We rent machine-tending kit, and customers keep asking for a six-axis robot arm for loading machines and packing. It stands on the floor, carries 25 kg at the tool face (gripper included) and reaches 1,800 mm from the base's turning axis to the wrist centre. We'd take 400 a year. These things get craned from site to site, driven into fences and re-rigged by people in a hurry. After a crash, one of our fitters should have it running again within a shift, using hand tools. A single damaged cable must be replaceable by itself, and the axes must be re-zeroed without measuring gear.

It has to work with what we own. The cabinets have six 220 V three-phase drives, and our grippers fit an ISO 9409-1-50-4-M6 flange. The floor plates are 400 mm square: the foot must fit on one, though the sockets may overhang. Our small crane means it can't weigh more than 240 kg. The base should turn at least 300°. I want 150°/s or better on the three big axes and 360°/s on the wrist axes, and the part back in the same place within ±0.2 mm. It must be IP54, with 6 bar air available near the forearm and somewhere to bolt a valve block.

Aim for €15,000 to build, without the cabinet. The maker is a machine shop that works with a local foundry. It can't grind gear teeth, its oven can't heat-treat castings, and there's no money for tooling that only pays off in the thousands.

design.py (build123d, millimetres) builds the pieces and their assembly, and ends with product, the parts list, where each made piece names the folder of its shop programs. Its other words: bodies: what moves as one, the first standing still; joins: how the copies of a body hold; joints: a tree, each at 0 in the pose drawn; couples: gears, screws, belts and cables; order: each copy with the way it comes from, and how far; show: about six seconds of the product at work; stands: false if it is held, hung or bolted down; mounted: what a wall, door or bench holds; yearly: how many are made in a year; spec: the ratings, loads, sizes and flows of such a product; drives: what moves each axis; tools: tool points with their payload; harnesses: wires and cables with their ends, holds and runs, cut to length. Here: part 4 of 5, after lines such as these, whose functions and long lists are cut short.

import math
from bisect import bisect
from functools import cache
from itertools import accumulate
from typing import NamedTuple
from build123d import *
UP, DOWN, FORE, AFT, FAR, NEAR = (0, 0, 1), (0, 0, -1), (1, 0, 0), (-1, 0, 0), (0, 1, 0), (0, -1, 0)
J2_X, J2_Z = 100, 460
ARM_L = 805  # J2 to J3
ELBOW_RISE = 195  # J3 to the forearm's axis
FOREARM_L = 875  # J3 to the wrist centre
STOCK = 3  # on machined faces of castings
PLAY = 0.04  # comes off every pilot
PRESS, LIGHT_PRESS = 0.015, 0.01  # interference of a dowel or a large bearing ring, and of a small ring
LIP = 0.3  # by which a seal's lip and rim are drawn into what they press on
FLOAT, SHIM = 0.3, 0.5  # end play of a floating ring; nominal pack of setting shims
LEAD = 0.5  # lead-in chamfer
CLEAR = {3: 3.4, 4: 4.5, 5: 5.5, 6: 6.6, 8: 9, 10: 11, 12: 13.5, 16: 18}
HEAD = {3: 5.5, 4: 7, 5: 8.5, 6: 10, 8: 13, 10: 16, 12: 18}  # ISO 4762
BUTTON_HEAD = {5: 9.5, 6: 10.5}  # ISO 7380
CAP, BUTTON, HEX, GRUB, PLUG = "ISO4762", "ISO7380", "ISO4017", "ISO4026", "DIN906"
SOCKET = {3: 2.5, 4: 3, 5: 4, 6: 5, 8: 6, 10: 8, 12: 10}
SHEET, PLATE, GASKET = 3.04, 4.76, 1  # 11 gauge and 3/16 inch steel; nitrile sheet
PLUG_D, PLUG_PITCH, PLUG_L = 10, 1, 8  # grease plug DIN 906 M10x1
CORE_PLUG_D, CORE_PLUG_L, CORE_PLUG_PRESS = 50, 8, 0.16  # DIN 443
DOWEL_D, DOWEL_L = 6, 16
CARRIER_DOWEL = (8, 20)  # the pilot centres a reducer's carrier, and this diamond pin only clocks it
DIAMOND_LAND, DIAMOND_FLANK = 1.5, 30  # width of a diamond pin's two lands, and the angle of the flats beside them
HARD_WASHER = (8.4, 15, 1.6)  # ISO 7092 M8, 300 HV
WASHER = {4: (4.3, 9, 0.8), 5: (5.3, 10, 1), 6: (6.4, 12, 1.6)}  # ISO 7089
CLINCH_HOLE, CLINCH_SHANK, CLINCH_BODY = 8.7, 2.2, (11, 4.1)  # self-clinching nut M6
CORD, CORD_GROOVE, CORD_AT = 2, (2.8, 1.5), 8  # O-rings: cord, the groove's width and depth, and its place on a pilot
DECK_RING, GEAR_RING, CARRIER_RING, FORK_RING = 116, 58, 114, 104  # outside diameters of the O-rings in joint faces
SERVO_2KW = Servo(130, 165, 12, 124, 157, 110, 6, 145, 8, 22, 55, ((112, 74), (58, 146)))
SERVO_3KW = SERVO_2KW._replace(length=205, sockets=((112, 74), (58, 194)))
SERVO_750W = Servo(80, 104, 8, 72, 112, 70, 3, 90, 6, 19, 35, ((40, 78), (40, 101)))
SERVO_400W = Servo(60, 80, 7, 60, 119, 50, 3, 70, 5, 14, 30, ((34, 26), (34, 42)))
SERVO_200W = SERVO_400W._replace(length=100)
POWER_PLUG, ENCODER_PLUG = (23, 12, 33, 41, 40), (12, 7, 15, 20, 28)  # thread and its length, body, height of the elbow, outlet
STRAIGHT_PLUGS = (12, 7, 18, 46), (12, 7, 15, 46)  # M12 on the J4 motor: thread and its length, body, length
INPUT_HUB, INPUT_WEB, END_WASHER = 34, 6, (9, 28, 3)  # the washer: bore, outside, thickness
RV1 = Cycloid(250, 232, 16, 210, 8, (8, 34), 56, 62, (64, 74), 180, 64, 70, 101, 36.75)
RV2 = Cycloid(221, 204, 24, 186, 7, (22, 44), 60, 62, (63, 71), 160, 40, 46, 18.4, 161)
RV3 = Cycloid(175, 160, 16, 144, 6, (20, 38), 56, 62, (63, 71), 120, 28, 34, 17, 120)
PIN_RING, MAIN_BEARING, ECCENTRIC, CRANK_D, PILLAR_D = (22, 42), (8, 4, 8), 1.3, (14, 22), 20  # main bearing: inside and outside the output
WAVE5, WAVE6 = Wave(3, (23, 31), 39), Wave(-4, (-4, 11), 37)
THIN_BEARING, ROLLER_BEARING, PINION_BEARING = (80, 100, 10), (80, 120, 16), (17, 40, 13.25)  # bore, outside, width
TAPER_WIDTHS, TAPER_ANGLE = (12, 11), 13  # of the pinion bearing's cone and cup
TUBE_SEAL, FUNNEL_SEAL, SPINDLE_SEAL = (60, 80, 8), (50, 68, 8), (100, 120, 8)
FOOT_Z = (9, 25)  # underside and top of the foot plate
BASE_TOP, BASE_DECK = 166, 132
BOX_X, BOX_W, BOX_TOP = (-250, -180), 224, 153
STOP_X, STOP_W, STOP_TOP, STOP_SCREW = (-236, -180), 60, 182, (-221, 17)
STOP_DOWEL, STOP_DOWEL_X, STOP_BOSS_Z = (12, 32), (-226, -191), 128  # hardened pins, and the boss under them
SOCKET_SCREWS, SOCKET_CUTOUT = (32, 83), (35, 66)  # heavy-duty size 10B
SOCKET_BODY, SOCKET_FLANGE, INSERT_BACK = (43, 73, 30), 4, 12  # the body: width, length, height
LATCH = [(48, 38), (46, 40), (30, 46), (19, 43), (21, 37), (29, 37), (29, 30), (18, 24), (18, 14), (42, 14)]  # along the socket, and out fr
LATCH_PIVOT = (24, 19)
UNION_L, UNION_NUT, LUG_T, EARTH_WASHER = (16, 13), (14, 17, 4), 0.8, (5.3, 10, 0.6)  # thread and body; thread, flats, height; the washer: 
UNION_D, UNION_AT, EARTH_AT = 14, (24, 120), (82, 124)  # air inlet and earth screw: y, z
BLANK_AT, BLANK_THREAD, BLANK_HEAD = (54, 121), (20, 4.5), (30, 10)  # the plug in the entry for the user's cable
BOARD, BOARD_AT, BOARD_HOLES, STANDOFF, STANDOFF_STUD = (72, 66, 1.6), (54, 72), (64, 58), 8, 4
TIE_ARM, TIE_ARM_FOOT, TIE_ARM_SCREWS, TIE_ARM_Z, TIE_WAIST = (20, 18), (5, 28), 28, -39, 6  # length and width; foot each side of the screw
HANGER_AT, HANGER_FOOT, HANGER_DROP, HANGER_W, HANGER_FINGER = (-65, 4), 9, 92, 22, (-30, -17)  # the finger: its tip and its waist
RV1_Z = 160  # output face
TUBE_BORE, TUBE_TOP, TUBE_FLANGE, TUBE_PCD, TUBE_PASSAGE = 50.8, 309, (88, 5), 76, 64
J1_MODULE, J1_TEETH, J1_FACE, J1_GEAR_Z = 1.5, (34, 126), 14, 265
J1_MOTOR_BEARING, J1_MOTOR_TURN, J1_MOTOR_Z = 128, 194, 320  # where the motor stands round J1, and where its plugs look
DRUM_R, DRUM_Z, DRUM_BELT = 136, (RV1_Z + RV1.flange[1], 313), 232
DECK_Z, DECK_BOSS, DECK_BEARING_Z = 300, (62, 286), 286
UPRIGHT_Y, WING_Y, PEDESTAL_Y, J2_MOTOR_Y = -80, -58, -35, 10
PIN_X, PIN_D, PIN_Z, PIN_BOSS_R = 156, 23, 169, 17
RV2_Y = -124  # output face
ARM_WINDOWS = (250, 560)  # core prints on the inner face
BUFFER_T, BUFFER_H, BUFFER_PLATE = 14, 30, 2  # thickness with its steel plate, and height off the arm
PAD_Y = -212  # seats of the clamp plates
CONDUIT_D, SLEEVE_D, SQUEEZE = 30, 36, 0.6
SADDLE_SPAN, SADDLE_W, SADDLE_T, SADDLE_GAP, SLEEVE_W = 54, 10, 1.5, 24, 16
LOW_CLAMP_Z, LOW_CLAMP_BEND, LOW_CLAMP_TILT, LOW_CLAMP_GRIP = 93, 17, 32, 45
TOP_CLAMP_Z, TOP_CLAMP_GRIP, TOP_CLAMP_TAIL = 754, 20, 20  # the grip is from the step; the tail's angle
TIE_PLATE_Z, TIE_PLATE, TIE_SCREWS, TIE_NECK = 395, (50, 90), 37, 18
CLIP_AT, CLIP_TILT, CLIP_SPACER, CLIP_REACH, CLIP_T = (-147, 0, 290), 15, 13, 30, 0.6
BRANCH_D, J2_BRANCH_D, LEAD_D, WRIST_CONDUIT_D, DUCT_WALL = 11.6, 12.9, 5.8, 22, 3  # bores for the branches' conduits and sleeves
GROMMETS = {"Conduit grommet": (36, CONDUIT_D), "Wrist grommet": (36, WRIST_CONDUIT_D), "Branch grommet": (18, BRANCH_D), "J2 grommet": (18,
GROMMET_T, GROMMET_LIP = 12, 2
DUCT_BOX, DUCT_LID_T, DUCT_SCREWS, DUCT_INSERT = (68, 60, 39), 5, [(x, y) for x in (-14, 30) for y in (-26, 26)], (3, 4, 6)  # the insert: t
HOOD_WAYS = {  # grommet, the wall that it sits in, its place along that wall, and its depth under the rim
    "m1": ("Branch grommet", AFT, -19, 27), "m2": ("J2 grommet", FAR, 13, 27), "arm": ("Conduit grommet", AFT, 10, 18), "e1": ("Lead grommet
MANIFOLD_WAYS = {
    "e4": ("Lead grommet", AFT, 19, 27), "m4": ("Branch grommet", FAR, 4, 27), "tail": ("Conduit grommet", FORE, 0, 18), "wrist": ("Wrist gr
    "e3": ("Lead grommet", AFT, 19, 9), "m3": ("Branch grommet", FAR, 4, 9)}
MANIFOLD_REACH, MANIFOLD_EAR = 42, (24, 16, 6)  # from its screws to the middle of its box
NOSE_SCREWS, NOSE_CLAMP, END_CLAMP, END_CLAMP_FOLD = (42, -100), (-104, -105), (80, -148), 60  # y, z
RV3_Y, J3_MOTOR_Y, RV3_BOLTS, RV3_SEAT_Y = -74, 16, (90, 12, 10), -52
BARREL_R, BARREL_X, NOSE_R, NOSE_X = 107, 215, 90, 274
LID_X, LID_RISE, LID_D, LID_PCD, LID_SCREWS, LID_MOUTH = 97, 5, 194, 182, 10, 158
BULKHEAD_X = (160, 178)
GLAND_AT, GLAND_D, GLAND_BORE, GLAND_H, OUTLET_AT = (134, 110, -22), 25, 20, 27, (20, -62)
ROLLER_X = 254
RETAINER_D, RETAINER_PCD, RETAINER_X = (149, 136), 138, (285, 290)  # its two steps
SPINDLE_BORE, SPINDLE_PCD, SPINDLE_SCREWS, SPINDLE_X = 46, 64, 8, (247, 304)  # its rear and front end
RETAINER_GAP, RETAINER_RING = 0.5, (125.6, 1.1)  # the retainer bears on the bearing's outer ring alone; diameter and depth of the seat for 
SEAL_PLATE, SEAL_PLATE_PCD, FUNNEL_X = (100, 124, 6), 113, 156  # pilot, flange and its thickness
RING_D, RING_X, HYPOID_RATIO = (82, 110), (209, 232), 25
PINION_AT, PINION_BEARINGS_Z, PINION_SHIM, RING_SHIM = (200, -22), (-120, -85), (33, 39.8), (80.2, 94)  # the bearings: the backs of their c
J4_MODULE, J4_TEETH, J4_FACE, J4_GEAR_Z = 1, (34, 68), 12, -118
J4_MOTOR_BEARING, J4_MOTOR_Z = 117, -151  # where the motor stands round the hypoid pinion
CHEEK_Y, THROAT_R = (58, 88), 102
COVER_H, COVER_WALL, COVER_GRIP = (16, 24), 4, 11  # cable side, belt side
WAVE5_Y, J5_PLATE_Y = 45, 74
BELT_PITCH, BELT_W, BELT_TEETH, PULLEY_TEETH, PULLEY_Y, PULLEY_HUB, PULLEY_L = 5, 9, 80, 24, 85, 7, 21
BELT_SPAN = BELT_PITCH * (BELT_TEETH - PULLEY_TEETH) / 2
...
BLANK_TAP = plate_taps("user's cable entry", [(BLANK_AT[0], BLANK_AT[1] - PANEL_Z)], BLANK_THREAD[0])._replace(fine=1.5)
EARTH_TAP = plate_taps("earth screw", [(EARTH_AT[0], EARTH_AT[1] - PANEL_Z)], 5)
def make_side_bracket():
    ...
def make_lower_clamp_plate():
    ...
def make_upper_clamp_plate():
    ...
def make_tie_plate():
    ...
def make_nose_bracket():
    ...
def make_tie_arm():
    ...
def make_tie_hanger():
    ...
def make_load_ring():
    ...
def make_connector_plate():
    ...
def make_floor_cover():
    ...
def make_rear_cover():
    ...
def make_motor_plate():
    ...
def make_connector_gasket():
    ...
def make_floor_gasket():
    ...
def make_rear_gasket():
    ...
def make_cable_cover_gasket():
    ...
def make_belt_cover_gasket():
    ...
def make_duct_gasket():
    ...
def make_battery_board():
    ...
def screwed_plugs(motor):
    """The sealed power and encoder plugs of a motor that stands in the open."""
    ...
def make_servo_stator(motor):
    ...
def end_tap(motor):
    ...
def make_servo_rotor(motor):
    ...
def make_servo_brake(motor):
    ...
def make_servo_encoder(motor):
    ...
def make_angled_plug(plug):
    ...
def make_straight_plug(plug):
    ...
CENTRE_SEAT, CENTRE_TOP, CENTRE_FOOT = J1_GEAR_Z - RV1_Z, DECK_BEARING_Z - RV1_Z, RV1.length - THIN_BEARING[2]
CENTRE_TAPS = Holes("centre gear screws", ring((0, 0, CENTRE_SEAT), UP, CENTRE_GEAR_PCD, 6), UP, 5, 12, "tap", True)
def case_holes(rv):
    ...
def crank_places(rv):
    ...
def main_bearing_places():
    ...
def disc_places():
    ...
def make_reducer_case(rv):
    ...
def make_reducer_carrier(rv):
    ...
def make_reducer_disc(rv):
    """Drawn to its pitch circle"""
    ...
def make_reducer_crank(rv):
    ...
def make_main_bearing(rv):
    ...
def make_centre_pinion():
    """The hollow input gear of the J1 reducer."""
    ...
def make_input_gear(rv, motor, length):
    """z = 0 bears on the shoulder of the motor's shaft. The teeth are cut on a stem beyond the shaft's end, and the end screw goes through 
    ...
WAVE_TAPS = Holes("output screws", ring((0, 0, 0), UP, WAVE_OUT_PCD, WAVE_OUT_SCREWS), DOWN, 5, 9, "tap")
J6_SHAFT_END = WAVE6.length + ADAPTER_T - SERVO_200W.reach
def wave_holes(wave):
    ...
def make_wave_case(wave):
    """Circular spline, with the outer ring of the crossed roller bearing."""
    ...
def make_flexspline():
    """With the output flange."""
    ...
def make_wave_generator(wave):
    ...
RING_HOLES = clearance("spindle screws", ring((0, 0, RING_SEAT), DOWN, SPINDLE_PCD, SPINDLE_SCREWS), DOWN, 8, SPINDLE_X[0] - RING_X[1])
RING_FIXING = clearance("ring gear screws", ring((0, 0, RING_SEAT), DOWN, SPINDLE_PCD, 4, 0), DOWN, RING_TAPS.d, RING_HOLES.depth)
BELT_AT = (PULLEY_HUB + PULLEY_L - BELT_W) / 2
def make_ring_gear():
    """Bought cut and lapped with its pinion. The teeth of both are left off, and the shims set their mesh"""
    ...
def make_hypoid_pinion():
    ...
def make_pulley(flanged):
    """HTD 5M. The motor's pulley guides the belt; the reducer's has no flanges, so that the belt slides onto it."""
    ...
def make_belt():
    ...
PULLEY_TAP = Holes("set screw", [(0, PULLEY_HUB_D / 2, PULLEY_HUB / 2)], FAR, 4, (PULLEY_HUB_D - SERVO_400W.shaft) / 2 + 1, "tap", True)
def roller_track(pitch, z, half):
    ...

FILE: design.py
def make_bearing_ring(size, outer):
    """The balls or crossed rollers are drawn as one ridge on the inner ring"""
    bore, outside, width = size
    pitch, gap = (bore + outside) / 2, (outside - bore) * 0.15
    with BuildPart() as race:
        add(turned(stepped(0, [(outside if outer else pitch - gap, width)], [(pitch + gap if outer else bore, width)], 0.3)))
        ball, mode = gap * 0.9 + 0.02 * outer, Mode.SUBTRACT if outer else Mode.ADD
        if size == ROLLER_BEARING:
            add(roller_track(pitch, width / 2, ball), mode=mode)
        else:
            with Locations((0, 0, width / 2)):
                Torus(pitch / 2, ball, mode=mode)
    return race.part


def make_taper_ring(outer):
    """ISO 355, 30203: z = 0 is the back of the cone, which is drawn in one with its rollers"""
    bore, rim, width = PINION_BEARING[0] / 2, PINION_BEARING[1] / 2, PINION_BEARING[2]
    cone, cup = TAPER_WIDTHS

    def track(z, less=0):
        return rim - 5 + (width - z) * math.tan(math.radians(TAPER_ANGLE)) - less, z

    with BuildPart() as race:
        if outer:
            add(turned(broken([track(width - cup), (rim, width - cup), (rim, width), track(width)], 0.3)))
        else:
            add(turned(broken([(bore, 0), (bore + 5, 0), track(width - cup, 0.02), track(cone - 1, 0.02), (bore + 3, cone), (bore, cone)], 0.3)))
    return race.part


def make_shaft_seal(size):
    """DIN 3760 A: z = 0 is the air side."""
    r, room, width = size[0] / 2 - 2 * LIP, (size[1] - size[0]) / 2 + 2.5 * LIP, size[2]
    lip = [(0.93, 0), (1, 0.1), (1, 0.9), (0.93, 1), (0.72, 1), (0.72, 0.28), (0.3, 0.28), (0.36, 0.88), (0.23, 0.95), (0, 0.72), (0.18, 0.28), (0.2, 0)]
    with BuildPart() as seal:
        add(turned([(r + a * room, b * width) for a, b in lip]))
    return seal.part


def reducer_seal(rv):
    return rv.output, rv.output + 2 * MAIN_BEARING[1], 5


def cord_bore(pilot):
    return round(pilot - 2 * CORD_GROOVE[1])


def make_o_ring(bore):
    with BuildPart() as cord:
        Torus((bore + CORD) / 2, CORD / 2)
    return cord.part


# ======== Bought: fasteners and fittings ========
def hexagon(across, low, high):
    with BuildPart() as prism:
        with BuildSketch(Plane.XY.offset(low)):
            RegularPolygon(across / 2, 6, major_radius=False)
        extrude(amount=high - low)
    return prism.part


@cache
def make_screw(standard, d, length):
    shank = [(0, -length), (d / 2 - 0.5, -length), (d / 2, 0.5 - length), (d / 2, 0)]
    with BuildPart() as screw:
        if standard == CAP:
            add(turned([*shank, (HEAD[d] / 2, 0), (HEAD[d] / 2, 0.9 * d), (HEAD[d] / 2 - 0.1 * d, d), (0, d)]))
            add(hexagon(SOCKET[d], d / 2, d), mode=Mode.SUBTRACT)
        elif standard == BUTTON:
            r, high = BUTTON_HEAD[d] / 2, 0.55 * d
            add(turned([*shank, (r, 0), (r, 0.15 * high), (0.9 * r, 0.4 * high), (0.7 * r, 0.72 * high), (0.42 * r, high), (0, high)]))
            add(hexagon(0.6 * d, 0.3 * high, high), mode=Mode.SUBTRACT)
        elif standard == HEX:
            add([turned([*shank, (0, 0)]), hexagon(1.75 * d, 0, 0.7 * d)])
        else:
            add(turned([*shank, (0, 0)]))
            add(hexagon(d / 2, -0.4 * d, 0), mode=Mode.SUBTRACT)
    return screw.part


def make_nut(d, across, height):
    with BuildPart() as nut:
        add(hexagon(across, 0, height))
        add(tube(0, d, 0, height), mode=Mode.SUBTRACT)
    return nut.part


def make_bush(bore, outside, length, edge=LEAD):
    """A washer, spacer or sleeve."""
    with BuildPart() as bush:
        add(turned(stepped(0, [(outside, length)], [(bore, length)], edge)))
    return bush.part


def make_grommet(size, bore):
    """Its slit isn't drawn"""
    with BuildPart() as grommet:
        Box(size + SQUEEZE, size + SQUEEZE, GROMMET_T)
        Cylinder(bore / 2, GROMMET_T, mode=Mode.SUBTRACT)
    return grommet.part


def make_insert():
    with BuildPart() as insert:
        add(tube(*DUCT_INSERT[:2], -DUCT_INSERT[2], 0))
    return insert.part


def make_lock_washer():
    """DIN 6797 A."""
    bore, outside, thickness = EARTH_WASHER
    with BuildPart() as washer:
        add(tube(bore, outside, 0, thickness))
        with PolarLocations(outside / 2, 8):
            Box(2.4, 1.4, 2 * thickness, mode=Mode.SUBTRACT)
    return washer.part


def make_buffer(stop):
    with BuildPart() as buffer:
        Box(stop.width, BUFFER_H, BUFFER_T, align=(Align.CENTER, Align.CENTER, Align.MIN))
        chamfer(buffer.faces().sort_by(Axis.Z)[-1].edges(), 1)
        machine([clearance("buffer screw", [(0, 0, BUFFER_T)], UP, 5, BUFFER_T, (BUTTON_HEAD[5] + 0.5, BUFFER_T - BUFFER_PLATE))])
    return buffer.part


def make_blanking_plug():
    with BuildPart() as plug:
        add([tube(0, BLANK_THREAD[0], -BLANK_THREAD[1], 0), hexagon(BLANK_HEAD[0], 0, BLANK_HEAD[1])])
    return plug.part


def make_washer(bore, outside, thickness):
    """A plain washer or a shim."""
    with BuildPart() as washer:
        add(tube(bore, outside, 0, thickness))
    return washer.part


def make_clinch_nut():
    with BuildPart() as nut:
        add(turned(stepped(-CLINCH_SHANK, [(CLINCH_HOLE + 0.08, 0), CLINCH_BODY], [(6, CLINCH_BODY[1])], 0.3)))
    return nut.part


def make_dowel(d, length):
    with BuildPart() as dowel:
        add(turned(stepped(0, [(d, length)], edge=0.1 * d)))
    return dowel.part


def make_diamond_pin(d, length):
    """The round half is pressed in. The head bears along y on two lands, and lets its hole lie about 0.08 off either way along x"""
    shank, head, edge, slope = (d + PRESS) / 2, (d - PLAY) / 2, 0.1 * d, math.tan(math.radians(DIAMOND_FLANK))
    apex = (math.sqrt(4 * head ** 2 - DIAMOND_LAND ** 2) + DIAMOND_LAND / slope) / 2
    with BuildPart() as pin:
        add(turned([(0, 0), (shank - edge, 0), (shank, edge), (shank, length / 2), (head, length / 2), (head, length - 3 * edge), (head - edge, length), (0, length)]))
        with BuildSketch(Plane.XY.offset(length / 2)):
            Circle(d)
            Polygon((apex * slope, 0), (0, apex), (-apex * slope, 0), (0, -apex), align=None, mode=Mode.SUBTRACT)
        extrude(amount=length / 2, mode=Mode.SUBTRACT)
    return pin.part


def make_core_plug():
    with BuildPart() as cup:
        add(turned(stepped(-CORE_PLUG_L, [(CORE_PLUG_D + CORE_PLUG_PRESS, 0)], [(CORE_PLUG_D - 3, -1.5), (0, 0)])))
    return cup.part


def make_standoff():
    with BuildPart() as standoff:
        add([hexagon(5.5, 0, STANDOFF), tube(0, 3, -STANDOFF_STUD, 0)])
        add(tube(0, 3, STANDOFF - 6, STANDOFF), mode=Mode.SUBTRACT)
    return standoff.part


def make_saddle():
    r = SLEEVE_D / 2
    with BuildPart() as saddle:
        with BuildSketch():
            Rectangle(SADDLE_SPAN, SADDLE_W)
            add(discs(pair(SADDLE_SPAN), SADDLE_W + 5))
            add(discs(pair(SADDLE_SPAN), CLEAR[6]), mode=Mode.SUBTRACT)
        extrude(amount=SADDLE_T)
        for radius, mode in ((r + SADDLE_T, Mode.ADD), (r, Mode.SUBTRACT)):
            with BuildSketch(Plane.XZ):
                Rectangle(2 * radius, r, align=(Align.CENTER, Align.MIN))
                with Locations((0, r)):
                    Circle(radius)
                split(bisect_by=Plane.ZX)
            extrude(amount=SADDLE_W / 2, both=True, mode=mode)
    return saddle.part


def make_p_clip(bore, reach, width, screw):
    r, tail = bore / 2, screw + 1
    with BuildPart() as clip:
        with BuildSketch(Plane.XZ):
            with Locations(((reach - tail) / 2, CLIP_T)):
                Rectangle(reach + tail, 2 * CLIP_T)
            with Locations((reach, r + CLIP_T)):
                Circle(r + CLIP_T)
                Circle(r, mode=Mode.SUBTRACT)
        extrude(amount=width / 2, both=True)
        add(tube(0, CLEAR[screw], 0, 2 * CLIP_T), mode=Mode.SUBTRACT)
    return clip.part


def socket_flange():
    with BuildSketch() as flange:
        RectangleRounded(SOCKET_BODY[0], SOCKET_SCREWS[1] + 10, 4)
        RectangleRounded(*SOCKET_CUTOUT, 3, mode=Mode.SUBTRACT)
        add(discs(corners(*SOCKET_SCREWS), CLEAR[4]), mode=Mode.SUBTRACT)
    return flange.sketch


def make_socket_gasket():
    return folded(socket_flange(), thickness=GASKET)


def make_socket_housing():
    """Heavy-duty size 10B, with its two latches."""
    width, length, height = SOCKET_BODY
    with BuildPart() as housing:
        with BuildSketch(Plane.XY.offset(GASKET)):
            add(socket_flange())
        extrude(amount=SOCKET_FLANGE - GASKET)
        add(pad((0, 0, height), UP, (width, length, 4), height - GASKET, draft=0))
        for s in (1, -1):
            for x in (width / 2, -width / 2 - 2):
                with BuildSketch(Plane.YZ.offset(x)):
                    Polygon(*[(s * y, z) for y, z in LATCH[::s]], align=None)
                extrude(amount=2, dir=FORE)
            with Locations((0, s * (LATCH[0][0] + 5), LATCH[0][1] + 1)):
                Box(width + 4, 14, 2)
            add(tube(0, 7, -width / 2 - 3.5, width / 2 + 3.5, plane((0, s * LATCH_PIVOT[0], LATCH_PIVOT[1]), FORE)))
        add(pad((0, 0, height), UP, (*SOCKET_CUTOUT, 3), height, draft=0), mode=Mode.SUBTRACT)
    return housing.part


def make_socket_insert():
    width, length = SOCKET_CUTOUT
    with BuildPart() as insert:
        add([pad((0, 0, 16), UP, (width, length, 3), 16, draft=0), pad((0, 0, 0), UP, (width - 3, length - 8, 3), INSERT_BACK, draft=0)])
        with Locations((0, 0, 20)), GridLocations(5, 8, 6, 7):
            Cylinder(1, 8)
    return insert.part


def make_air_union():
    with BuildPart() as union:
        add([tube(0, UNION_D, -UNION_L[0], 0), hexagon(17, 0, 4), tube(0, 12, 4, UNION_L[1])])
        add(tube(0, 6, -UNION_L[0], UNION_L[1]), mode=Mode.SUBTRACT)
    return union.part


def make_cable_gland():
    """A straight fitting that seals on the outside of the wrist's conduit."""
    with BuildPart() as gland:
        add([tube(0, GLAND_D, -10, 12), hexagon(GLAND_D + 5, 0, 5), tube(0, GLAND_D + 4, 5, GLAND_H)])
        add([tube(0, GLAND_BORE, -10, 8), tube(0, WRIST_CONDUIT_D, 8, GLAND_H)], mode=Mode.SUBTRACT)
    return gland.part


# ======== Where everything stands ========
def on_shaft(motor):
    """From a rotor to a hub that bears on its shoulder."""
    return Pos(0, 0, -shaft_seat(motor)) * Rot(180, 0, 0)


def in_seat(seat, frame=Location()):
    return frame * place(seat.at, seat.out) * Pos(0, 0, -seat.depth / 2)


def diamond_seat(pins, centre):
    """In the last of these holes, free toward the pilot or round dowel that centres the joint."""
    return place(pins.shifted(-pins.depth)[-1], pins.out, Vector(pins.spots[-1]) - Vector(centre))


SHOULDER = Pos(J2_X, 0, J2_Z)
ELBOW = SHOULDER * Pos(0, 0, ARM_L + ELBOW_RISE)
WRIST = ELBOW * Pos(FOREARM_L, 0, 0)

PANEL = place((BOX_X[0] - GASKET - PLATE, 0, PANEL_Z), FORE)
SOCKETS = [PANEL * Pos(*spot) * Rot(0, 180, 0) for spot in SOCKET_SPOTS]
BATTERY = PANEL * Pos(BOARD_AT[0], BOARD_AT[1] - PANEL_Z, PLATE + STANDOFF)
BASE_TIE = place((*HANGER_AT, BASE_DECK), DOWN)
STOP = Pos(STOP_X[1], 0, BOX_TOP)
DECK = Pos(0, 0, BASE_DECK)

REDUCER1 = Pos(0, 0, RV1_Z)
CENTRE = REDUCER1 * Rot(0, 0, J1_MOTOR_BEARING)
MOTOR1 = place(J1_MOTOR_AT, UP, J1_MOTOR_WAY)
ROTOR1 = place(J1_MOTOR_AT, UP, toward(J1_MOTOR_BEARING + 180 / J1_TEETH[0]))
PINION1 = ROTOR1 * on_shaft(SERVO_2KW)
REDUCER2 = SHOULDER * place((0, RV2_Y, 0), FAR)
MOTOR2 = place(J2_MOTOR_AT, FAR, J2_MOTOR_WAY)
REDUCER3 = ELBOW * place((0, RV3_Y, -ELBOW_RISE), NEAR)
MOTOR3 = ELBOW * place(J3_MOTOR_AT, FAR)
INPUT2_L = J2_MOTOR_Y - shaft_seat(SERVO_3KW) - RV2_Y - RV2.spur[0]
INPUT3_L = J3_MOTOR_Y - shaft_seat(SERVO_2KW) - RV3_Y + RV3.spur[1]
LARGE_MOTORS = [(MOTOR1, SERVO_2KW, FAR, FAR), (MOTOR2, SERVO_3KW, FAR, FAR), (MOTOR3, SERVO_2KW, UP, UP)]  # and where their two plugs look
POWER_PLUGS, ENCODER_PLUGS = ([at * place((motor.sockets[k][0], 0, motor.sockets[k][1]), FORE, ways[k]) for at, motor, *ways in LARGE_MOTORS] for k in (0, 1))

MOTOR4 = ELBOW * place(J4_MOTOR_AT, DOWN, FAR)
J4_PLUGS = [MOTOR4 * place((out, 0, back), FORE) for out, back in SERVO_750W.sockets]
ROTOR4 = ELBOW * place(J4_MOTOR_AT, DOWN, toward(J4_MOTOR_BEARING + 180 / J4_TEETH[0]))
PINION4 = ROTOR4 * on_shaft(SERVO_750W)
HYPOID = ELBOW * place((*PINION_AT, 0), UP, toward(J4_MOTOR_BEARING))
ROLL = ELBOW * place((0, 0, 0), FORE)  # z runs along the forearm
LID = ROLL * Pos(0, LID_RISE, LID_X - GASKET - SHEET)
PINION_BEARINGS = [HYPOID * place((0, 0, z), out) for z, out in zip(PINION_BEARINGS_Z, (DOWN, UP))]
BULKHEAD = ROLL * Pos(0, 0, BULKHEAD_X[0] - SEAL_PLATE[2])
ELBOW_TIE = ELBOW * place((BULKHEAD_X[0] - SEAL_PLATE[2], 0, TIE_ARM_Z), AFT, NEAR)
UNIONS = [PANEL * Pos(UNION_AT[0], UNION_AT[1] - PANEL_Z, PLATE), LID * Pos(*OUTLET_AT, SHEET)]
GLAND = ELBOW * place(GLAND_AT, FAR)

WRIST_TIE = WRIST * place((FORK_X, 0, TIE_ARM_Z), AFT, NEAR)
REDUCER5 = WRIST * place((0, WAVE5_Y, 0), FAR)
MOTOR5 = WRIST * place((-BELT_SPAN, J5_PLATE_Y, 0), NEAR, AFT)
PLATE5 = WRIST * place((-BELT_SPAN, J5_PLATE_Y, 0), FAR)
JACK = WRIST * place((JACK_X, WAVE5_SEAT, 0), FAR)
JACK_TIP = J5_PLATE[0] / 2 - BELT_SPAN - JACK_X
PULLEYS = [WRIST * place((x, PULLEY_Y, 0), FAR, across) for x, across in ((0, FORE), (-BELT_SPAN, AFT))]

SUPPORT = WRIST * place((0, WRIST_Y[0], 0), NEAR)
CHEEKS = [WRIST * place((0, out[1] * CHEEK_Y[1], 0), out) for out in (NEAR, FAR)]
LEAD_CLIPS = [CHEEKS[0] * Rot(0, 0, CHEEK_CLIP_AT[1]) * Pos(CHEEK_CLIP_AT[0], 0) * Rot(0, 0, 180), SUPPORT * Rot(0, 0, TRUNNION_CLIP_TURN) * Pos(TRUNNION_PCD / 2, 0, TRUNNION_L)]
REDUCER6 = WRIST * place((WAVE6_X, 0, 0), AFT, NEAR)
ADAPTER6 = REDUCER6 * Pos(0, 0, WAVE6.length)
MOTOR6 = ADAPTER6 * Pos(0, 0, ADAPTER_T)
TOOL = WRIST * place((WAVE6_X, 0, 0), FORE)

LOW_PLATE, MID_PLATE, TOP_PLATE = (SHOULDER * place((0, PAD_Y, z), NEAR) for z in (LOW_CLAMP_Z, TIE_PLATE_Z, TOP_CLAMP_Z))
NOSE = ELBOW * place((NOSE_X, 0, NOSE_SCREWS[1]), FORE)
SPACER = place(CLIP_AT, CLIP_TAP.out, NEAR)
CLIP = SPACER * Pos(0, 0, CLIP_SPACER)
CLAMP_SEATS = [*[SIDE_CLAMP.location * seat for seat in SIDE_SEATS],
               *[LOW_PLATE * seat for seat in LOW_SEATS], *[TOP_PLATE * seat for seat in TOP_SEATS], *[NOSE * seat for seat in NOSE_SEATS]]
SADDLES = CLAMP_SEATS[:-1]
SLEEVES = [at * place((0, 0, SLEEVE_D / 2), FAR) for at in (*SADDLES, CLIP * Pos(CLIP_REACH, 0, CLIP_T))]  # their middles; the conduit runs along z
MANIFOLD = CLAMP_SEATS[-1] * place((0, MANIFOLD_REACH, DUCT_BOX[2]), UP, NEAR)
DUCTS = {"hood": (HOOD_BOX, HOOD_WAYS), "manifold": (MANIFOLD, MANIFOLD_WAYS)}
DUCT_RIMS = [at for at, _ in DUCTS.values()]
GROMMET_SEATS = {grommet: {f"{duct} {name}": at * seat for duct, (at, ways) in DUCTS.items() for name, seat in grommet_places(ways).items() if ways[name][0] == grommet} for grommet in GROMMETS}
DUCT_EARS = HOOD_TAPS.seats() + [CLAMP_SEATS[-1] * Pos(*spot) for spot in pair(SADDLE_SPAN)]
CLINCH_NUTS = [at * place((*spot, -SHEET), DOWN) for at in CLAMP_SEATS for spot in pair(SADDLE_SPAN)]
GEAR_RINGS = [in_seat(HUB_RING_SEAT, SHOULDER), in_seat(KNUCKLE_RING_SEAT, ELBOW), in_seat(MOTOR_RING_SEAT, ELBOW)]
CORE_PLUGS = [*[SHOULDER * place((0, HUB_Y, z), FAR) for z in ARM_WINDOWS], SHOULDER * place((0, TOP_FACE_Y + 2, ARM_L), NEAR)]
CARRIER_DOWELS = [SHOULDER * diamond_seat(HUB_PIN, HUB_RING_SEAT.at), ELBOW * diamond_seat(KNUCKLE_PIN, KNUCKLE_RING_SEAT.at)]
DOWELS = [pins.seats(-pins.depth, ELBOW)[0] for pins in (CASE_PINS, JOINT_PINS)]
DIAMOND_PINS = [ELBOW * diamond_seat(pins, pins.spots[0]) for pins in (CASE_PINS, JOINT_PINS)] + [ELBOW * diamond_seat(ROOT_PIN, (SPINDLE_X[1], 0, 0))]
HARD_WASHERS = HUB_BOLTS.seats(-HUB_BOLTS.sink[1], SHOULDER) + JOINT_TAPS.seats(FORK_BOLTS.depth, ELBOW)
EARTHS = EARTH_TAP.seats(0, PANEL) + FRAME_EARTH_TAPS.seats()
LUG_SEAT = EARTH_WASHER[2] + WASHER[5][2]

BLUE, BLACK, DARK, ZINC, STEEL = "#1f78e6 paint", "black paint", "blackened steel", "zinc steel", "ground steel"


class Screws(NamedTuple):
    body: str
    standard: str
    d: int
    length: int
    seats: list
    finish: str = DARK


def saddle_screws(body, saddles):
    return Screws(body, BUTTON, 6, 10, [at * Pos(x, y, SADDLE_T) for at in saddles for x, y in pair(SADDLE_SPAN)], ZINC)


def duct_screws(body, ears):
    return Screws(body, BUTTON, 6, 16, [at * Pos(0, 0, DUCT_EAR_T + WASHER[6][2]) for at in ears], ZINC)


def lid_screws(body, rim):
    return Screws(body, CAP, DUCT_INSERT[0], 10, INSERT_HOLES.seats(GASKET + DUCT_LID_T, rim), ZINC)


def end_screw(body, motor, at, gear):
    """gear: the length of the input gear."""
    return Screws(body, CAP, motor.screw, gear - motor.reach + shaft_seat(motor) + 14, [at * on_shaft(motor) * Pos(0, 0, gear)])


def set_screw(body, tap, shaft, at):
    return Screws(body, GRUB, 4, 5, tap.seats(shaft / 2 + 5 - tap.spots[0][1], at))


def grease_plugs(body, seats):
    return Screws(body, PLUG, PLUG_D, PLUG_L, seats, BLUE)


# The cap screws at the reducers, spindle and fork are class 12.9: M8 at 37 N m (24 kN), M10 at 73 N m (38 kN), M12 at 128 N m.
# The retainer's twelve M5 are tightened crosswise to 4 N m, and clamp the halves of the crossed roller bearing's outer ring with 48 kN.
SCREWS = {
    "Carrier bolt": Screws("base", CAP, 12, 45, [place((x, y, BASE_DECK), DOWN) for x, y, _ in CARRIER_BOLTS.spots]),
    "Cable tube screw": Screws("base", CAP, 5, 12, TUBE_TAPS.seats(TUBE_FLANGE[1])),
    "Floor cover screw": Screws("base", CAP, 5, 10, FLOOR_TAPS.seats(GASKET + SHEET), ZINC),
    "Stop block screw": Screws("base", CAP, 8, 45, STOP_TAPS.seats(STOP_H), BLUE),
    "Connector plate screw": Screws("base", BUTTON, 5, 16, PANEL_TAPS.seats(GASKET + PLATE), ZINC),
    "Socket screw": Screws("base", CAP, 4, 8, [at * Pos(x, y, SOCKET_FLANGE) for at in SOCKETS for x, y in corners(*SOCKET_SCREWS)], ZINC),
    "Board screw": Screws("base", CAP, 3, 6, STANDOFF_TAPS.seats(STANDOFF + BOARD[2], PANEL), ZINC),
    "Base tie screw": Screws("base", CAP, 4, 10, HANGER_TAPS.seats(SHEET), ZINC),
    "Earth screw": Screws("base", CAP, 5, 8, EARTH_TAP.seats(LUG_SEAT + LUG_T, PANEL), ZINC),
    "Frame earth screw": Screws("base", CAP, 5, 10, FRAME_EARTH_TAPS.seats(LUG_SEAT + LUG_T), ZINC),
    "J1 outlet plug": grease_plugs("base", J1_OUTLET.seats(-1)),
    "Centre gear screw": Screws("J1 input", CAP, 5, 25, CENTRE_TAPS.seats(J1_FACE, CENTRE)),
    "J1 end screw": Screws("J1 rotor", CAP, 8, 20, [PINION1 * Pos(0, 0, J1_PINION_L + END_WASHER[2])]),
    "J1 case screw": Screws("turret", CAP, 8, 30, case_holes(RV1).seats(-case_holes(RV1).sink[1], REDUCER1)),
    "J1 motor screw": Screws("turret", CAP, 8, 25, J1_MOTOR_TAPS.seats(SERVO_2KW.plate), ZINC),
    "J2 case screw": Screws("turret", CAP, 8, 35, case_holes(RV2).seats(0, REDUCER2), BLUE),
    "J2 motor screw": Screws("turret", CAP, 8, 25, J2_MOTOR_TAPS.seats(SERVO_3KW.plate), ZINC),
    "Turret grease plug": grease_plugs("turret", J1_PORTS.seats(-1) + J2_PORTS.seats(-STOCK)),
    "Stop pin set screw": Screws("turret", GRUB, 6, 12, PIN_SET_TAP.seats()),
    "Hood screw": duct_screws("turret", DUCT_EARS[:2]),
    "Hood lid screw": lid_screws("turret", HOOD_BOX),
    "Side bracket screw": Screws("turret", BUTTON, 6, 10, SIDE_TAPS.seats(SHEET), ZINC),
    "Clip screw": Screws("turret", CAP, 6, 25, CLIP_TAP.seats(CLIP_SPACER + 2 * CLIP_T), ZINC),
    "Turret saddle screw": saddle_screws("turret", SADDLES[:2]),
    "J2 end screw": end_screw("J2 rotor", SERVO_3KW, MOTOR2, INPUT2_L),
    "J2 carrier screw": Screws("upper arm", CAP, 8, 60, HUB_BOLTS.seats(HARD_WASHER[2] - HUB_BOLTS.sink[1], SHOULDER), BLUE),
    "Buffer screw": Screws("upper arm", BUTTON, 5, 10, [seat for tap in BUFFER_TAPS for seat in tap.seats(BUFFER_PLATE, SHOULDER)]),
    "J2 outlet plug": grease_plugs("upper arm", J2_OUTLET.seats(-1, SHOULDER)),
    "J3 case screw": Screws("upper arm", CAP, 8, 35, case_holes(RV3).seats(0, REDUCER3), BLUE),
    "J3 grease plug": grease_plugs("upper arm", J3_PORT.seats(-J3_PORT.sink[1], SHOULDER)),
    "Vent plug": grease_plugs("upper arm", [seat for taps in ARM_VENT_TAPS for seat in taps.seats(-1.5, SHOULDER)]),
    "Clamp plate screw": Screws("upper arm", BUTTON, 6, 10, PLATE_TAPS.seats(SHEET, SHOULDER), ZINC),
    "Arm saddle screw": saddle_screws("upper arm", SADDLES[2:6]),
    "J3 carrier screw": Screws("elbow", CAP, RV3_BOLTS[2], 40, [ELBOW * place((x, RV3_SEAT_Y + PLATE, z), FAR) for x, _, z in ELBOW_BOLTS.spots]),
    "J3 end screw": end_screw("J3 rotor", SERVO_2KW, MOTOR3, INPUT3_L),
    "J3 motor screw": Screws("elbow", CAP, 8, 30, J3_MOTOR_TAPS.seats(SERVO_2KW.plate, ELBOW), ZINC),
    "Retainer screw": Screws("elbow", CAP, 5, 16, RETAINER_TAPS.seats(RETAINER_GRIP, ELBOW), BLUE),
    "Gear case screw": Screws("elbow", CAP, 6, 50, CASE_TAPS.seats(CASE_H, ELBOW), BLUE),
    "J4 motor screw": Screws("elbow", CAP, 6, 16, J4_MOTOR_TAPS.seats(SERVO_750W.plate, ELBOW), ZINC),
    "J4 grease plug": grease_plugs("elbow", J4_PORT.seats(0, ELBOW)),
    "Grease outlet plug": grease_plugs("elbow", J3_OUTLET.seats(-1, ELBOW) + J4_OUTLET.seats(-0.5, ELBOW)),
    "J4 pinion set screw": set_screw("J4 rotor", PINION_SET_TAP, J4_PINION.bore, PINION4),
    "Nose bracket screw": Screws("elbow", BUTTON, 6, 12, NOSE_TAPS.seats(SHEET, ELBOW), ZINC),
    "Elbow saddle screw": saddle_screws("elbow", SADDLES[6:]),
    "Manifold screw": duct_screws("elbow", DUCT_EARS[2:]),
    "Manifold lid screw": lid_screws("elbow", MANIFOLD),
    "Rear cover screw": Screws("elbow", CAP, 4, 12, LID_TAPS.seats(GASKET + SHEET, ELBOW), BLUE),
    "Seal plate screw": Screws("elbow", CAP, 4, 16, SEAL_PLATE_HOLES.seats(0, BULKHEAD)),
    "Elbow tie screw": Screws("elbow", CAP, 4, 10, ELBOW_TIE_TAPS.seats(SHEET, BULKHEAD), ZINC),
    "Ring gear screw": Screws("forearm", CAP, 5, 25, RING_FIXING.seats(0, ROLL * Pos(0, 0, RING_X[0]))),
    "Spindle screw": Screws("forearm", CAP, 8, 90, RING_HOLES.seats(0, ROLL * Pos(0, 0, RING_X[0]))),
    "Fork screw": Screws("forearm", CAP, 8, 60, JOINT_TAPS.seats(FORK_BOLTS.depth + HARD_WASHER[2], ELBOW), BLUE),  # a straight ball-end driver reaches them at 15 degrees
    "Cheek clip screw": Screws("forearm", CAP, 4, 8, CHEEK_CLIP_TAP.seats(2 * CLIP_T, WRIST), ZINC),
    "Zero hole screw": Screws("forearm", BUTTON, 6, 8, J5_ZERO_TAP.seats(0, WRIST), ZINC),
    "Wrist tie screw": Screws("forearm", CAP, 4, 10, TIE_ARM_TAPS.seats(SHEET, WRIST), ZINC),
    "J5 reducer screw": Screws("forearm", CAP, 4, 16, wave_holes(WAVE5).seats(0, REDUCER5)),
    "J5 motor screw": Screws("forearm", CAP, 5, 12, [MOTOR5 * Pos(*p) for p in ring((0, 0, SERVO_400W.plate), UP, SERVO_400W.pcd, 4)]),
    "Motor plate screw": Screws("forearm", CAP, 4, 12, J5_PLATE_TAPS.seats(PLATE + WASHER[4][2], WRIST)),
    "Tension block screw": Screws("forearm", CAP, 4, 20, JACK_HOLES.seats(0, JACK)),
    "Jack screw": Screws("forearm", HEX, 4, 35, [JACK * place((JACK_TIP + 35, 0, JACK_H), FORE)], ZINC),
    "Cable cover screw": Screws("forearm", CAP, 4, 20, CABLE_COVER_TAPS.seats(GASKET + COVER_GRIP, WRIST), BLUE),
    "Belt cover screw": Screws("forearm", CAP, 4, 20, BELT_COVER_TAPS.seats(GASKET + COVER_GRIP, WRIST), BLUE),
    "Reducer pulley set screw": set_screw("J5 input", PULLEY_TAP, SERVO_400W.shaft, PULLEYS[0]),
    "Motor pulley set screw": set_screw("J5 rotor", PULLEY_TAP, SERVO_400W.shaft, PULLEYS[1]),
    "J5 output screw": Screws("wrist", CAP, 5, 16, WAVE_TAPS.seats(8, REDUCER5)),
    "Trunnion screw": Screws("wrist", CAP, 4, 20, TRUNNION_HOLES.seats(0, SUPPORT)),
    "Trunnion clip screw": Screws("wrist", CAP, 4, 8, TRUNNION_CLIP_TAP.seats(2 * CLIP_T, SUPPORT), ZINC),
    "Adapter screw": Screws("wrist", CAP, 4, 12, ADAPTER_HOLES.seats(-ADAPTER_HOLES.sink[1], ADAPTER6)),
    "J6 motor screw": Screws("wrist", CAP, 5, 16, ADAPTER_TAPS.seats(SERVO_200W.plate, ADAPTER6)),
    "J6 reducer screw": Screws("wrist", CAP, 4, 20, wave_holes(WAVE6).seats(-wave_holes(WAVE6).sink[1], REDUCER6)),
    "J6 end screw": Screws("J6 rotor", CAP, 5, 12, [REDUCER6 * place((0, 0, J6_SHAFT_END - 3), DOWN)]),
    "Tool flange screw": Screws("flange", CAP, 5, 12, TOOL_HOLES.seats(-TOOL_HOLES.sink[1], TOOL)),
}


def fitted(name):
    screws = SCREWS[name]
    return [seat * make_screw(screws.standard, screws.d, screws.length) for seat in screws.seats]


if __name__ == "__main__":
    thin_outer, thin_inner = (make_bearing_ring(THIN_BEARING, outer) for outer in (True, False))
    cup, cone = (make_taper_ring(outer) for outer in (True, False))
    stator, rotor, brake, encoder = (make(SERVO_2KW) for make in (make_servo_stator, make_servo_rotor, make_servo_brake, make_servo_encoder))
    power_plug, encoder_plug, motor_cord = make_angled_plug(POWER_PLUG), make_angled_plug(ENCODER_PLUG), make_o_ring(cord_bore(SERVO_2KW.pilot))
    housing, socket_gasket, insert, standoff, union, union_nut = make_socket_housing(), make_socket_gasket(), make_socket_insert(), make_standoff(), make_air_union(), make_nut(*UNION_NUT)
    tie_arm, lead_clip, dowel, core_plug, saddle, sleeve = make_tie_arm(), make_p_clip(*LEAD_CLIP, 4), make_dowel(DOWEL_D, DOWEL_L), make_core_plug(), make_saddle(), make_bush(CONDUIT_D, SLEEVE_D + SQUEEZE, SLEEVE_W)
    bearing, disc, crank = ({rv: make(rv) for rv in (RV1, RV2, RV3)} for make in (make_main_bearing, make_reducer_disc, make_reducer_crank))
    buffer, elbow_buffer = map(make_buffer, ARM_STOPS)
    limiter, duct_washer = make_bush(CLEAR[6], LIMITER_D, DUCT_EAR_T, 0.2), make_washer(*WASHER[6])
    carrier_dowel, diamond_pin = make_diamond_pin(*CARRIER_DOWEL), make_diamond_pin(DOWEL_D, DOWEL_L)
    hard_washer, lock_washer, earth_washer = make_washer(*HARD_WASHER), make_lock_washer(), make_washer(*WASHER[5])
    stop_dowel, clinch_nut, gear_cord, washer, shim = make_dowel(STOP_DOWEL[0] + PRESS, STOP_DOWEL[1]), make_clinch_nut(), make_o_ring(GEAR_RING - 2 * CORD), make_washer(*WASHER[4]), make_washer(*PINION_SHIM, SHIM)
    grommets, duct_insert, duct_gasket, duct_lid = {name: make_grommet(*sizes) for name, sizes in GROMMETS.items()}, make_insert(), make_duct_gasket(), make_duct_lid()
    thin_places = [REDUCER1 * Pos(0, 0, CENTRE_FOOT), Pos(0, 0, DECK_BEARING_Z), SUPPORT]
    assembly = Compound(children=[
        Pos(0, 0, 0) * make_base(),  # Base-1
        Pos(0, 0, FOOT_Z[0]) * make_floor_cover(),  # Floor cover-1
        Pos(0, 0, FLOOR_SEAT - GASKET) * make_floor_gasket(),  # Floor gasket-1
        STOP * make_stop_block(),  # Stop block-1
        *[at * stop_dowel for at in STOP_PINS.seats(-STOP_PINS.depth)],  # Stop dowel
        in_seat(DECK_RING_SEAT) * make_o_ring(DECK_RING - 2 * CORD),  # Deck O-ring-1
        *[at * gear_cord for at in GEAR_RINGS],  # Gear room O-ring
        DECK * make_cable_tube(),  # Cable tube-1
        DECK * Pos(0, 0, TUBE_PILOT) * make_o_ring(cord_bore(TUBE_SEAL[0])),  # Cable tube O-ring-1
        PANEL * make_connector_plate(),  # Connector plate-1
        PANEL * Pos(0, 0, PLATE) * make_connector_gasket(),  # Connector gasket-1
        *[at * housing for at in SOCKETS],  # Socket housing
        *[at * socket_gasket for at in SOCKETS],  # Socket gasket
        *[at * insert for at in SOCKETS],  # Socket insert
        *[at * standoff for at in STANDOFF_TAPS.seats(0, PANEL)],  # Standoff
        BATTERY * make_battery_board(),  # Battery board-1
        *[at * union for at in UNIONS],  # Air union
        *[at * Pos(0, 0, -wall - UNION_NUT[2]) * union_nut for at, wall in zip(UNIONS, (PLATE, SHEET))],  # Union nut
        BLANK_TAP.seats(-PLATE, PANEL)[0] * Rot(180, 0, 90) * make_blanking_plug(),  # Blanking plug-1

        *[at * lock_washer for at in EARTHS],  # Earth lock washer
        *[at * Pos(0, 0, EARTH_WASHER[2]) * earth_washer for at in EARTHS],  # Earth washer
        *[at * washer for at in J5_PLATE_TAPS.seats(PLATE, WRIST)],  # Washer
        BASE_TIE * make_tie_hanger(),  # Tie hanger-1
        *[at * tie_arm for at in (ELBOW_TIE, WRIST_TIE)],  # Tie arm

        REDUCER1 * make_reducer_case(RV1),  # J1 reducer case-1
        REDUCER1 * make_reducer_carrier(RV1),  # J1 reducer carrier-1
        REDUCER1 * Pos(0, 0, RV1.nose + LEAD) * make_shaft_seal(reducer_seal(RV1)),  # J1 reducer seal-1
        *[REDUCER1 * at * bearing[RV1] for at in main_bearing_places()],  # J1 main bearing
        *[REDUCER1 * at * disc[RV1] for at in disc_places()],  # J1 cycloid disc
        *[REDUCER1 * at * crank[RV1] for at in crank_places(RV1)],  # J1 eccentric shaft
        REDUCER1 * Pos(0, 0, RV1.flange[1] + CORD_AT) * make_o_ring(cord_bore(RV1.body)),  # J1 case O-ring-1
        CENTRE * make_centre_pinion(),  # J1 input gear-1
        CENTRE * Pos(0, 0, CENTRE_SEAT) * make_centre_gear(),  # Centre gear-1
        *[at * thin_outer for at in thin_places],  # Thin bearing outer ring
        *[at * thin_inner for at in thin_places],  # Thin bearing inner ring
        place((0, 0, SEAL_Z + TUBE_SEAL[2]), DOWN) * make_shaft_seal(TUBE_SEAL),  # Cable tube seal-1
        Pos(0, 0, 0) * make_turret(),  # Turret-1
        Pos(0, 0, 0) * make_cable_hood(),  # Cable hood-1
        Pos(0, 0, HOOD_CORD_Z) * make_o_ring(cord_bore(TUBE_PASSAGE)),  # Hood O-ring-1
        Pos(PIN_X, 0, DRUM_BELT) * make_stop_pin(),  # Stop pin-1
        MOTOR1 * stator,  # J1 motor-1
        ROTOR1 * rotor,  # J1 rotor-1
        MOTOR1 * brake,  # J1 brake-1
        MOTOR1 * encoder,  # J1 encoder-1
        PINION1 * make_j1_pinion(),  # J1 pinion-1
        PINION1 * Pos(0, 0, J1_PINION_L) * make_bush(*END_WASHER),  # End washer-1
        *[at * Pos(0, 0, -motor.spigot / 2) * motor_cord for at, motor, *_ in LARGE_MOTORS],  # Motor O-ring
        *[at * power_plug for at in POWER_PLUGS],  # Power plug
        *[at * encoder_plug for at in ENCODER_PLUGS],  # Encoder plug

        REDUCER2 * make_reducer_case(RV2),  # J2 reducer case-1
        REDUCER2 * make_reducer_carrier(RV2),  # J2 reducer carrier-1
        REDUCER2 * Pos(0, 0, RV2.nose + LEAD) * make_shaft_seal(reducer_seal(RV2)),  # J2 reducer seal-1
        *[REDUCER2 * at * bearing[RV2] for at in main_bearing_places()],  # J2 main bearing
        *[REDUCER2 * at * disc[RV2] for at in disc_places()],  # J2 cycloid disc
        *[REDUCER2 * at * crank[RV2] for at in crank_places(RV2)],  # J2 eccentric shaft
        REDUCER2 * Pos(0, 0, RV2.flange[1] + CORD_AT) * make_o_ring(cord_bore(RV2.body)),  # J2 case O-ring-1
        MOTOR2 * on_shaft(SERVO_3KW) * make_input_gear(RV2, SERVO_3KW, INPUT2_L),  # J2 input gear-1
        MOTOR2 * make_servo_stator(SERVO_3KW),  # J2 motor-1
        MOTOR2 * make_servo_rotor(SERVO_3KW),  # J2 rotor-1
        MOTOR2 * make_servo_brake(SERVO_3KW),  # J2 brake-1
        MOTOR2 * make_servo_encoder(SERVO_3KW),  # J2 encoder-1
        SHOULDER * make_upper_arm(),  # Upper arm-1
        *[SHOULDER * seat.location * buffer for seat in J2_STOP.seats],  # Buffer
        *[SHOULDER * seat.location * elbow_buffer for seat in J3_STOP.seats],  # J3 buffer
        *[at * hard_washer for at in HARD_WASHERS],  # Hard washer
        *[at * carrier_dowel for at in CARRIER_DOWELS],  # Carrier dowel
        *[at * core_plug for at in CORE_PLUGS],  # Core plug

        REDUCER3 * make_reducer_case(RV3),  # J3 reducer case-1
        REDUCER3 * make_reducer_carrier(RV3),  # J3 reducer carrier-1
        REDUCER3 * Pos(0, 0, RV3.nose + LEAD) * make_shaft_seal(reducer_seal(RV3)),  # J3 reducer seal-1
        *[REDUCER3 * at * bearing[RV3] for at in main_bearing_places()],  # J3 main bearing
        *[REDUCER3 * at * disc[RV3] for at in disc_places()],  # J3 cycloid disc
        *[REDUCER3 * at * crank[RV3] for at in crank_places(RV3)],  # J3 eccentric shaft
        REDUCER3 * Pos(0, 0, RV3.flange[1] + CORD_AT) * make_o_ring(cord_bore(RV3.body)),  # J3 case O-ring-1
        MOTOR3 * on_shaft(SERVO_2KW) * make_input_gear(RV3, SERVO_2KW, INPUT3_L),  # J3 input gear-1
        MOTOR3 * stator,  # J3 motor-1
        MOTOR3 * rotor,  # J3 rotor-1
        MOTOR3 * brake,  # J3 brake-1
        MOTOR3 * encoder,  # J3 encoder-1
        ELBOW * make_elbow_housing(),  # Elbow housing-1
        ELBOW * place((0, RV3_SEAT_Y, -ELBOW_RISE), FAR) * make_load_ring(),  # Load ring-1
        ELBOW * place(CARRIER_GROOVE.at, NEAR) * Pos(0, 0, -CORD_GROOVE[1] / 2) * make_o_ring(CARRIER_RING - 2 * CORD),  # Carrier O-ring-1
        LID * make_rear_cover(),  # Rear cover-1
        LID * Pos(0, 0, SHEET) * make_rear_gasket(),  # Rear gasket-1
        GLAND * make_cable_gland(),  # Cable gland-1

        ELBOW * make_gear_case(),  # Gear case-1
        *[at * dowel for at in DOWELS],  # Dowel
        *[at * diamond_pin for at in DIAMOND_PINS],  # Diamond pin
        MOTOR4 * make_servo_stator(SERVO_750W),  # J4 motor-1
        ROTOR4 * make_servo_rotor(SERVO_750W),  # J4 rotor-1
        MOTOR4 * make_servo_brake(SERVO_750W),  # J4 brake-1
        MOTOR4 * make_servo_encoder(SERVO_750W),  # J4 encoder-1
        J4_PLUGS[0] * make_straight_plug(STRAIGHT_PLUGS[0]),  # J4 power plug-1
        J4_PLUGS[1] * make_straight_plug(STRAIGHT_PLUGS[1]),  # J4 encoder plug-1
        PINION4 * make_j4_pinion(),  # J4 pinion-1
        HYPOID * Pos(0, 0, CASE_FLOOR) * make_j4_wheel(),  # J4 wheel-1
        HYPOID * Pos(0, 0, PINION_FOOT) * make_hypoid_pinion(),  # Hypoid pinion-1
        *[at * cup for at in PINION_BEARINGS],  # Pinion bearing outer ring
        *[at * cone for at in PINION_BEARINGS],  # Pinion bearing inner ring
        *[at * Pos(0, 0, PINION_BEARING[2]) * shim for at in PINION_BEARINGS],  # Pinion shim
        ROLL * Pos(0, 0, ROLLER_X - SHIM) * make_washer(*RING_SHIM, SHIM),  # Ring gear shim-1
        ROLL * Pos(0, 0, RING_X[0]) * make_ring_gear(),  # Hypoid ring gear-1
        ROLL * Pos(0, 0, ROLLER_X) * make_bearing_ring(ROLLER_BEARING, True),  # Roller bearing outer ring-1
        ROLL * Pos(0, 0, ROLLER_X) * make_bearing_ring(ROLLER_BEARING, False),  # Roller bearing inner ring-1
        ROLL * Pos(0, 0, NOSE_X) * make_retainer(),  # Retainer-1
        ROLL * Pos(0, 0, NOSE_X + (RETAINER_GAP - RETAINER_RING[1]) / 2) * make_o_ring(ROLLER_BEARING[1]),  # Retainer O-ring-1
        ELBOW * place((RETAINER_X[1] - LEAD, 0, 0), AFT) * make_shaft_seal(SPINDLE_SEAL),  # Spindle seal-1
        ROLL * Pos(0, 0, SPINDLE_X[0]) * make_spindle(),  # Spindle-1
        ROLL * Pos(0, 0, SPINDLE_X[0]) * make_cable_funnel(),  # Cable funnel-1
        ROLL * Pos(0, 0, SPINDLE_X[1]) * make_cable_liner(),  # Cable liner-1
        BULKHEAD * make_seal_plate(),  # Seal plate-1
        BULKHEAD * Pos(0, 0, SEAL_PLATE_CORD) * make_o_ring(cord_bore(SEAL_PLATE[0])),  # Seal plate O-ring-1
        BULKHEAD * Pos(0, 0, FUNNEL_SEAL_Z) * make_shaft_seal(FUNNEL_SEAL),  # Bulkhead seal-1
        ELBOW * make_forearm_tube(),  # Forearm tube-1
        in_seat(FORK_RING_SEAT, ELBOW) * make_o_ring(FORK_RING - 2 * CORD),  # Fork O-ring-1

        WRIST * make_fork(),  # Fork-1
        CHEEKS[0] * make_cable_cover_gasket(),  # Cable cover gasket-1
        CHEEKS[0] * Pos(0, 0, GASKET) * make_cable_cover(),  # Cable cover-1
        CHEEKS[1] * make_belt_cover_gasket(),  # Belt cover gasket-1
        CHEEKS[1] * Pos(0, 0, GASKET) * make_belt_cover(),  # Belt cover-1
        MOTOR5 * make_servo_stator(SERVO_400W),  # J5 motor-1
        MOTOR5 * make_servo_rotor(SERVO_400W),  # J5 rotor-1
        MOTOR5 * make_servo_brake(SERVO_400W),  # J5 brake-1
        MOTOR5 * make_servo_encoder(SERVO_400W),  # J5 encoder-1
        PLATE5 * make_motor_plate(),  # Motor plate-1
        JACK * make_tension_block(),  # Tension block-1
        JACK * place((-JACK_BLOCK[0] / 2, 0, JACK_H), AFT) * make_nut(4, 7, 3.2),  # Lock nut-1
        PULLEYS[0] * make_pulley(False),  # Plain pulley-1
        PULLEYS[1] * make_pulley(True),  # Pulley-1
        WRIST * place((-BELT_SPAN / 2, PULLEY_Y + BELT_AT, 0), FAR) * make_belt(),  # Belt-1
        REDUCER5 * make_wave_case(WAVE5),  # J5 circular spline-1
        REDUCER5 * make_flexspline(),  # J5 flexspline-1
        REDUCER5 * make_wave_generator(WAVE5),  # J5 wave generator-1
        WRIST * make_wrist_body(),  # Wrist body-1
        SUPPORT * make_trunnion(),  # Trunnion-1
        *[at * lead_clip for at in LEAD_CLIPS],  # Lead clip

        MOTOR6 * make_servo_stator(SERVO_200W),  # J6 motor-1
        MOTOR6 * make_servo_rotor(SERVO_200W),  # J6 rotor-1
        MOTOR6 * make_servo_brake(SERVO_200W),  # J6 brake-1
        MOTOR6 * make_servo_encoder(SERVO_200W),  # J6 encoder-1
        ADAPTER6 * make_motor_adapter(),  # Motor adapter-1
        REDUCER6 * make_wave_case(WAVE6),  # J6 circular spline-1
        REDUCER6 * make_flexspline(),  # J6 flexspline-1
        REDUCER6 * make_wave_generator(WAVE6),  # J6 wave generator-1
        TOOL * make_tool_flange(),  # Tool flange-1

        SPACER * make_bush(CLEAR[6], 12, CLIP_SPACER),  # Clip spacer-1
        CLIP * make_p_clip(SLEEVE_D, CLIP_REACH, SADDLE_W + 2, 6),  # Conduit clip-1
        SIDE_CLAMP.location * make_side_bracket(),  # Side bracket-1
        LOW_PLATE * make_lower_clamp_plate(),  # Lower clamp plate-1
        MID_PLATE * make_tie_plate(),  # Tie plate-1
        TOP_PLATE * make_upper_clamp_plate(),  # Upper clamp plate-1
        NOSE * make_nose_bracket(),  # Nose bracket-1
        MANIFOLD * make_conduit_manifold(),  # Conduit manifold-1
        *[at * duct_insert for rim in DUCT_RIMS for at in INSERT_HOLES.seats(0, rim)],  # Duct insert
        *[at * grommets["Conduit grommet"] for at in GROMMET_SEATS["Conduit grommet"].values()],  # Conduit grommet
        *[at * grommets["Wrist grommet"] for at in GROMMET_SEATS["Wrist grommet"].values()],  # Wrist grommet
        *[at * grommets["Branch grommet"] for at in GROMMET_SEATS["Branch grommet"].values()],  # Branch grommet
        *[at * grommets["J2 grommet"] for at in GROMMET_SEATS["J2 grommet"].values()],  # J2 grommet
        *[at * grommets["Lead grommet"] for at in GROMMET_SEATS["Lead grommet"].values()],  # Lead grommet
        *[at * duct_gasket for at in DUCT_RIMS],  # Duct gasket
        *[at * Pos(0, 0, GASKET) * duct_lid for at in DUCT_RIMS],  # Duct lid
        *[at * limiter for at in DUCT_EARS],  # Limiter
        *[at * Pos(0, 0, DUCT_EAR_T) * duct_washer for at in DUCT_EARS],  # Duct washer
        *[at * clinch_nut for at in CLINCH_NUTS],  # Clinch nut
        *[at * saddle for at in SADDLES],  # Saddle
        *[at * Pos(0, 0, -SLEEVE_W / 2) * sleeve for at in SLEEVES],  # Clamp sleeve

        *fitted("Carrier bolt"),  # Carrier bolt
        *fitted("Cable tube screw"),  # Cable tube screw
        *fitted("Floor cover screw"),  # Floor cover screw
        *fitted("Stop block screw"),  # Stop block screw
        *fitted("Connector plate screw"),  # Connector plate screw
        *fitted("Socket screw"),  # Socket screw
        *fitted("Board screw"),  # Board screw
        *fitted("Base tie screw"),  # Base tie screw
        *fitted("Earth screw"),  # Earth screw
        *fitted("Frame earth screw"),  # Frame earth screw
        *fitted("J1 outlet plug"),  # J1 outlet plug
        *fitted("Centre gear screw"),  # Centre gear screw
        *fitted("J1 end screw"),  # J1 end screw
        *fitted("J1 case screw"),  # J1 case screw
        *fitted("J1 motor screw"),  # J1 motor screw
        *fitted("J2 case screw"),  # J2 case screw
        *fitted("J2 motor screw"),  # J2 motor screw
        *fitted("Turret grease plug"),  # Turret grease plug
        *fitted("Stop pin set screw"),  # Stop pin set screw
        *fitted("Hood screw"),  # Hood screw
        *fitted("Hood lid screw"),  # Hood lid screw
        *fitted("Side bracket screw"),  # Side bracket screw
        *fitted("Clip screw"),  # Clip screw
        *fitted("Turret saddle screw"),  # Turret saddle screw
        *fitted("J2 end screw"),  # J2 end screw
        *fitted("J2 carrier screw"),  # J2 carrier screw
        *fitted("Buffer screw"),  # Buffer screw
        *fitted("J2 outlet plug"),  # J2 outlet plug
        *fitted("J3 case screw"),  # J3 case screw
        *fitted("J3 grease plug"),  # J3 grease plug
        *fitted("Vent plug"),  # Vent plug
        *fitted("Clamp plate screw"),  # Clamp plate screw
        *fitted("Arm saddle screw"),  # Arm saddle screw
        *fitted("J3 carrier screw"),  # J3 carrier screw
        *fitted("J3 end screw"),  # J3 end screw
        *fitted("J3 motor screw"),  # J3 motor screw
        *fitted("Retainer screw"),  # Retainer screw
        *fitted("Gear case screw"),  # Gear case screw
        *fitted("J4 motor screw"),  # J4 motor screw
        *fitted("J4 grease plug"),  # J4 grease plug
        *fitted("Grease outlet plug"),  # Grease outlet plug
        *fitted("J4 pinion set screw"),  # J4 pinion set screw
        *fitted("Nose bracket screw"),  # Nose bracket screw
        *fitted("Elbow saddle screw"),  # Elbow saddle screw
        *fitted("Manifold screw"),  # Manifold screw
        *fitted("Manifold lid screw"),  # Manifold lid screw
        *fitted("Rear cover screw"),  # Rear cover screw
        *fitted("Seal plate screw"),  # Seal plate screw
        *fitted("Elbow tie screw"),  # Elbow tie screw
        *fitted("Ring gear screw"),  # Ring gear screw
        *fitted("Spindle screw"),  # Spindle screw
        *fitted("Fork screw"),  # Fork screw
        *fitted("Cheek clip screw"),  # Cheek clip screw
        *fitted("Zero hole screw"),  # Zero hole screw
        *fitted("Wrist tie screw"),  # Wrist tie screw
        *fitted("J5 reducer screw"),  # J5 reducer screw
        *fitted("J5 motor screw"),  # J5 motor screw
        *fitted("Motor plate screw"),  # Motor plate screw
        *fitted("Tension block screw"),  # Tension block screw
        *fitted("Jack screw"),  # Jack screw
        *fitted("Cable cover screw"),  # Cable cover screw
        *fitted("Belt cover screw"),  # Belt cover screw
        *fitted("Reducer pulley set screw"),  # Reducer pulley set screw
        *fitted("Motor pulley set screw"),  # Motor pulley set screw
        *fitted("J5 output screw"),  # J5 output screw
        *fitted("Trunnion screw"),  # Trunnion screw
        *fitted("Trunnion clip screw"),  # Trunnion clip screw
        *fitted("Adapter screw"),  # Adapter screw
        *fitted("J6 motor screw"),  # J6 motor screw
        *fitted("J6 reducer screw"),  # J6 reducer screw
        *fitted("J6 end screw"),  # J6 end screw
        *fitted("Tool flange screw"),  # Tool flange screw
    ])


# ======== The product ========
def one(*names):
    return [f"{name}-1" for name in names]


def some(name, last, first=1):
    return [f"{name}-{k}" for k in range(first, last + 1)]


def female(*patterns):
    return [{"male": False, "d": holes.d, "pitch": holes.pitch, "from": list(mouth), "to": list(floor)} for holes in patterns for mouth, floor in zip(holes.spots, holes.shifted(-holes.depth))]


def thread(d, pitch, start, end, male=True, at=Location()):
    return {"male": male, "d": d, "pitch": pitch, "from": point(at, 0, 0, start), "to": point(at, 0, 0, end)}


def point(at, *offset):
    return [round(v, 3) for v in (at * Pos(*offset) if offset else at).position]


def way(at, local=UP):
    return [round(v, 5) + 0 for v in (at * Pos(*local)).position - at.position]


def made(material, finish, *names):
    return {name: {"folder": name.lower().replace(" ", "_"), "material": material, "finish": finish} for name in names}


def bought(what, material, finish, grams, threads=None, **words):
    return {"bought": what, "material": material, "finish": finish, "grams": grams, **({"threads": threads} if threads else {}), **words}


def servo_pieces(axis, motor, rating, grams):
    what = f"AC servo motor 220 V {rating}, {motor.flange} mm flange, 24 V spring brake for 1.5 times that torque, shaft seal, 17-bit absolute encoder, keyed shaft"
    necks = [thread(plug[0], 1, 0, plug[1], at=place((out, 0, back), FORE)) for (out, back), plug in zip(motor.sockets, screwed_plugs(motor)) if plug]
    return {f"{axis} motor": bought(what, "aluminium", "#333333 paint", 0.6 * grams, necks), f"{axis} rotor": bought(what, "steel", STEEL, 0.3 * grams, female(end_tap(motor))),
            f"{axis} brake": bought(what, "steel", ZINC, 0.09 * grams), f"{axis} encoder": bought(what, "PBT-GF30", "green plastic", 0.01 * grams)}
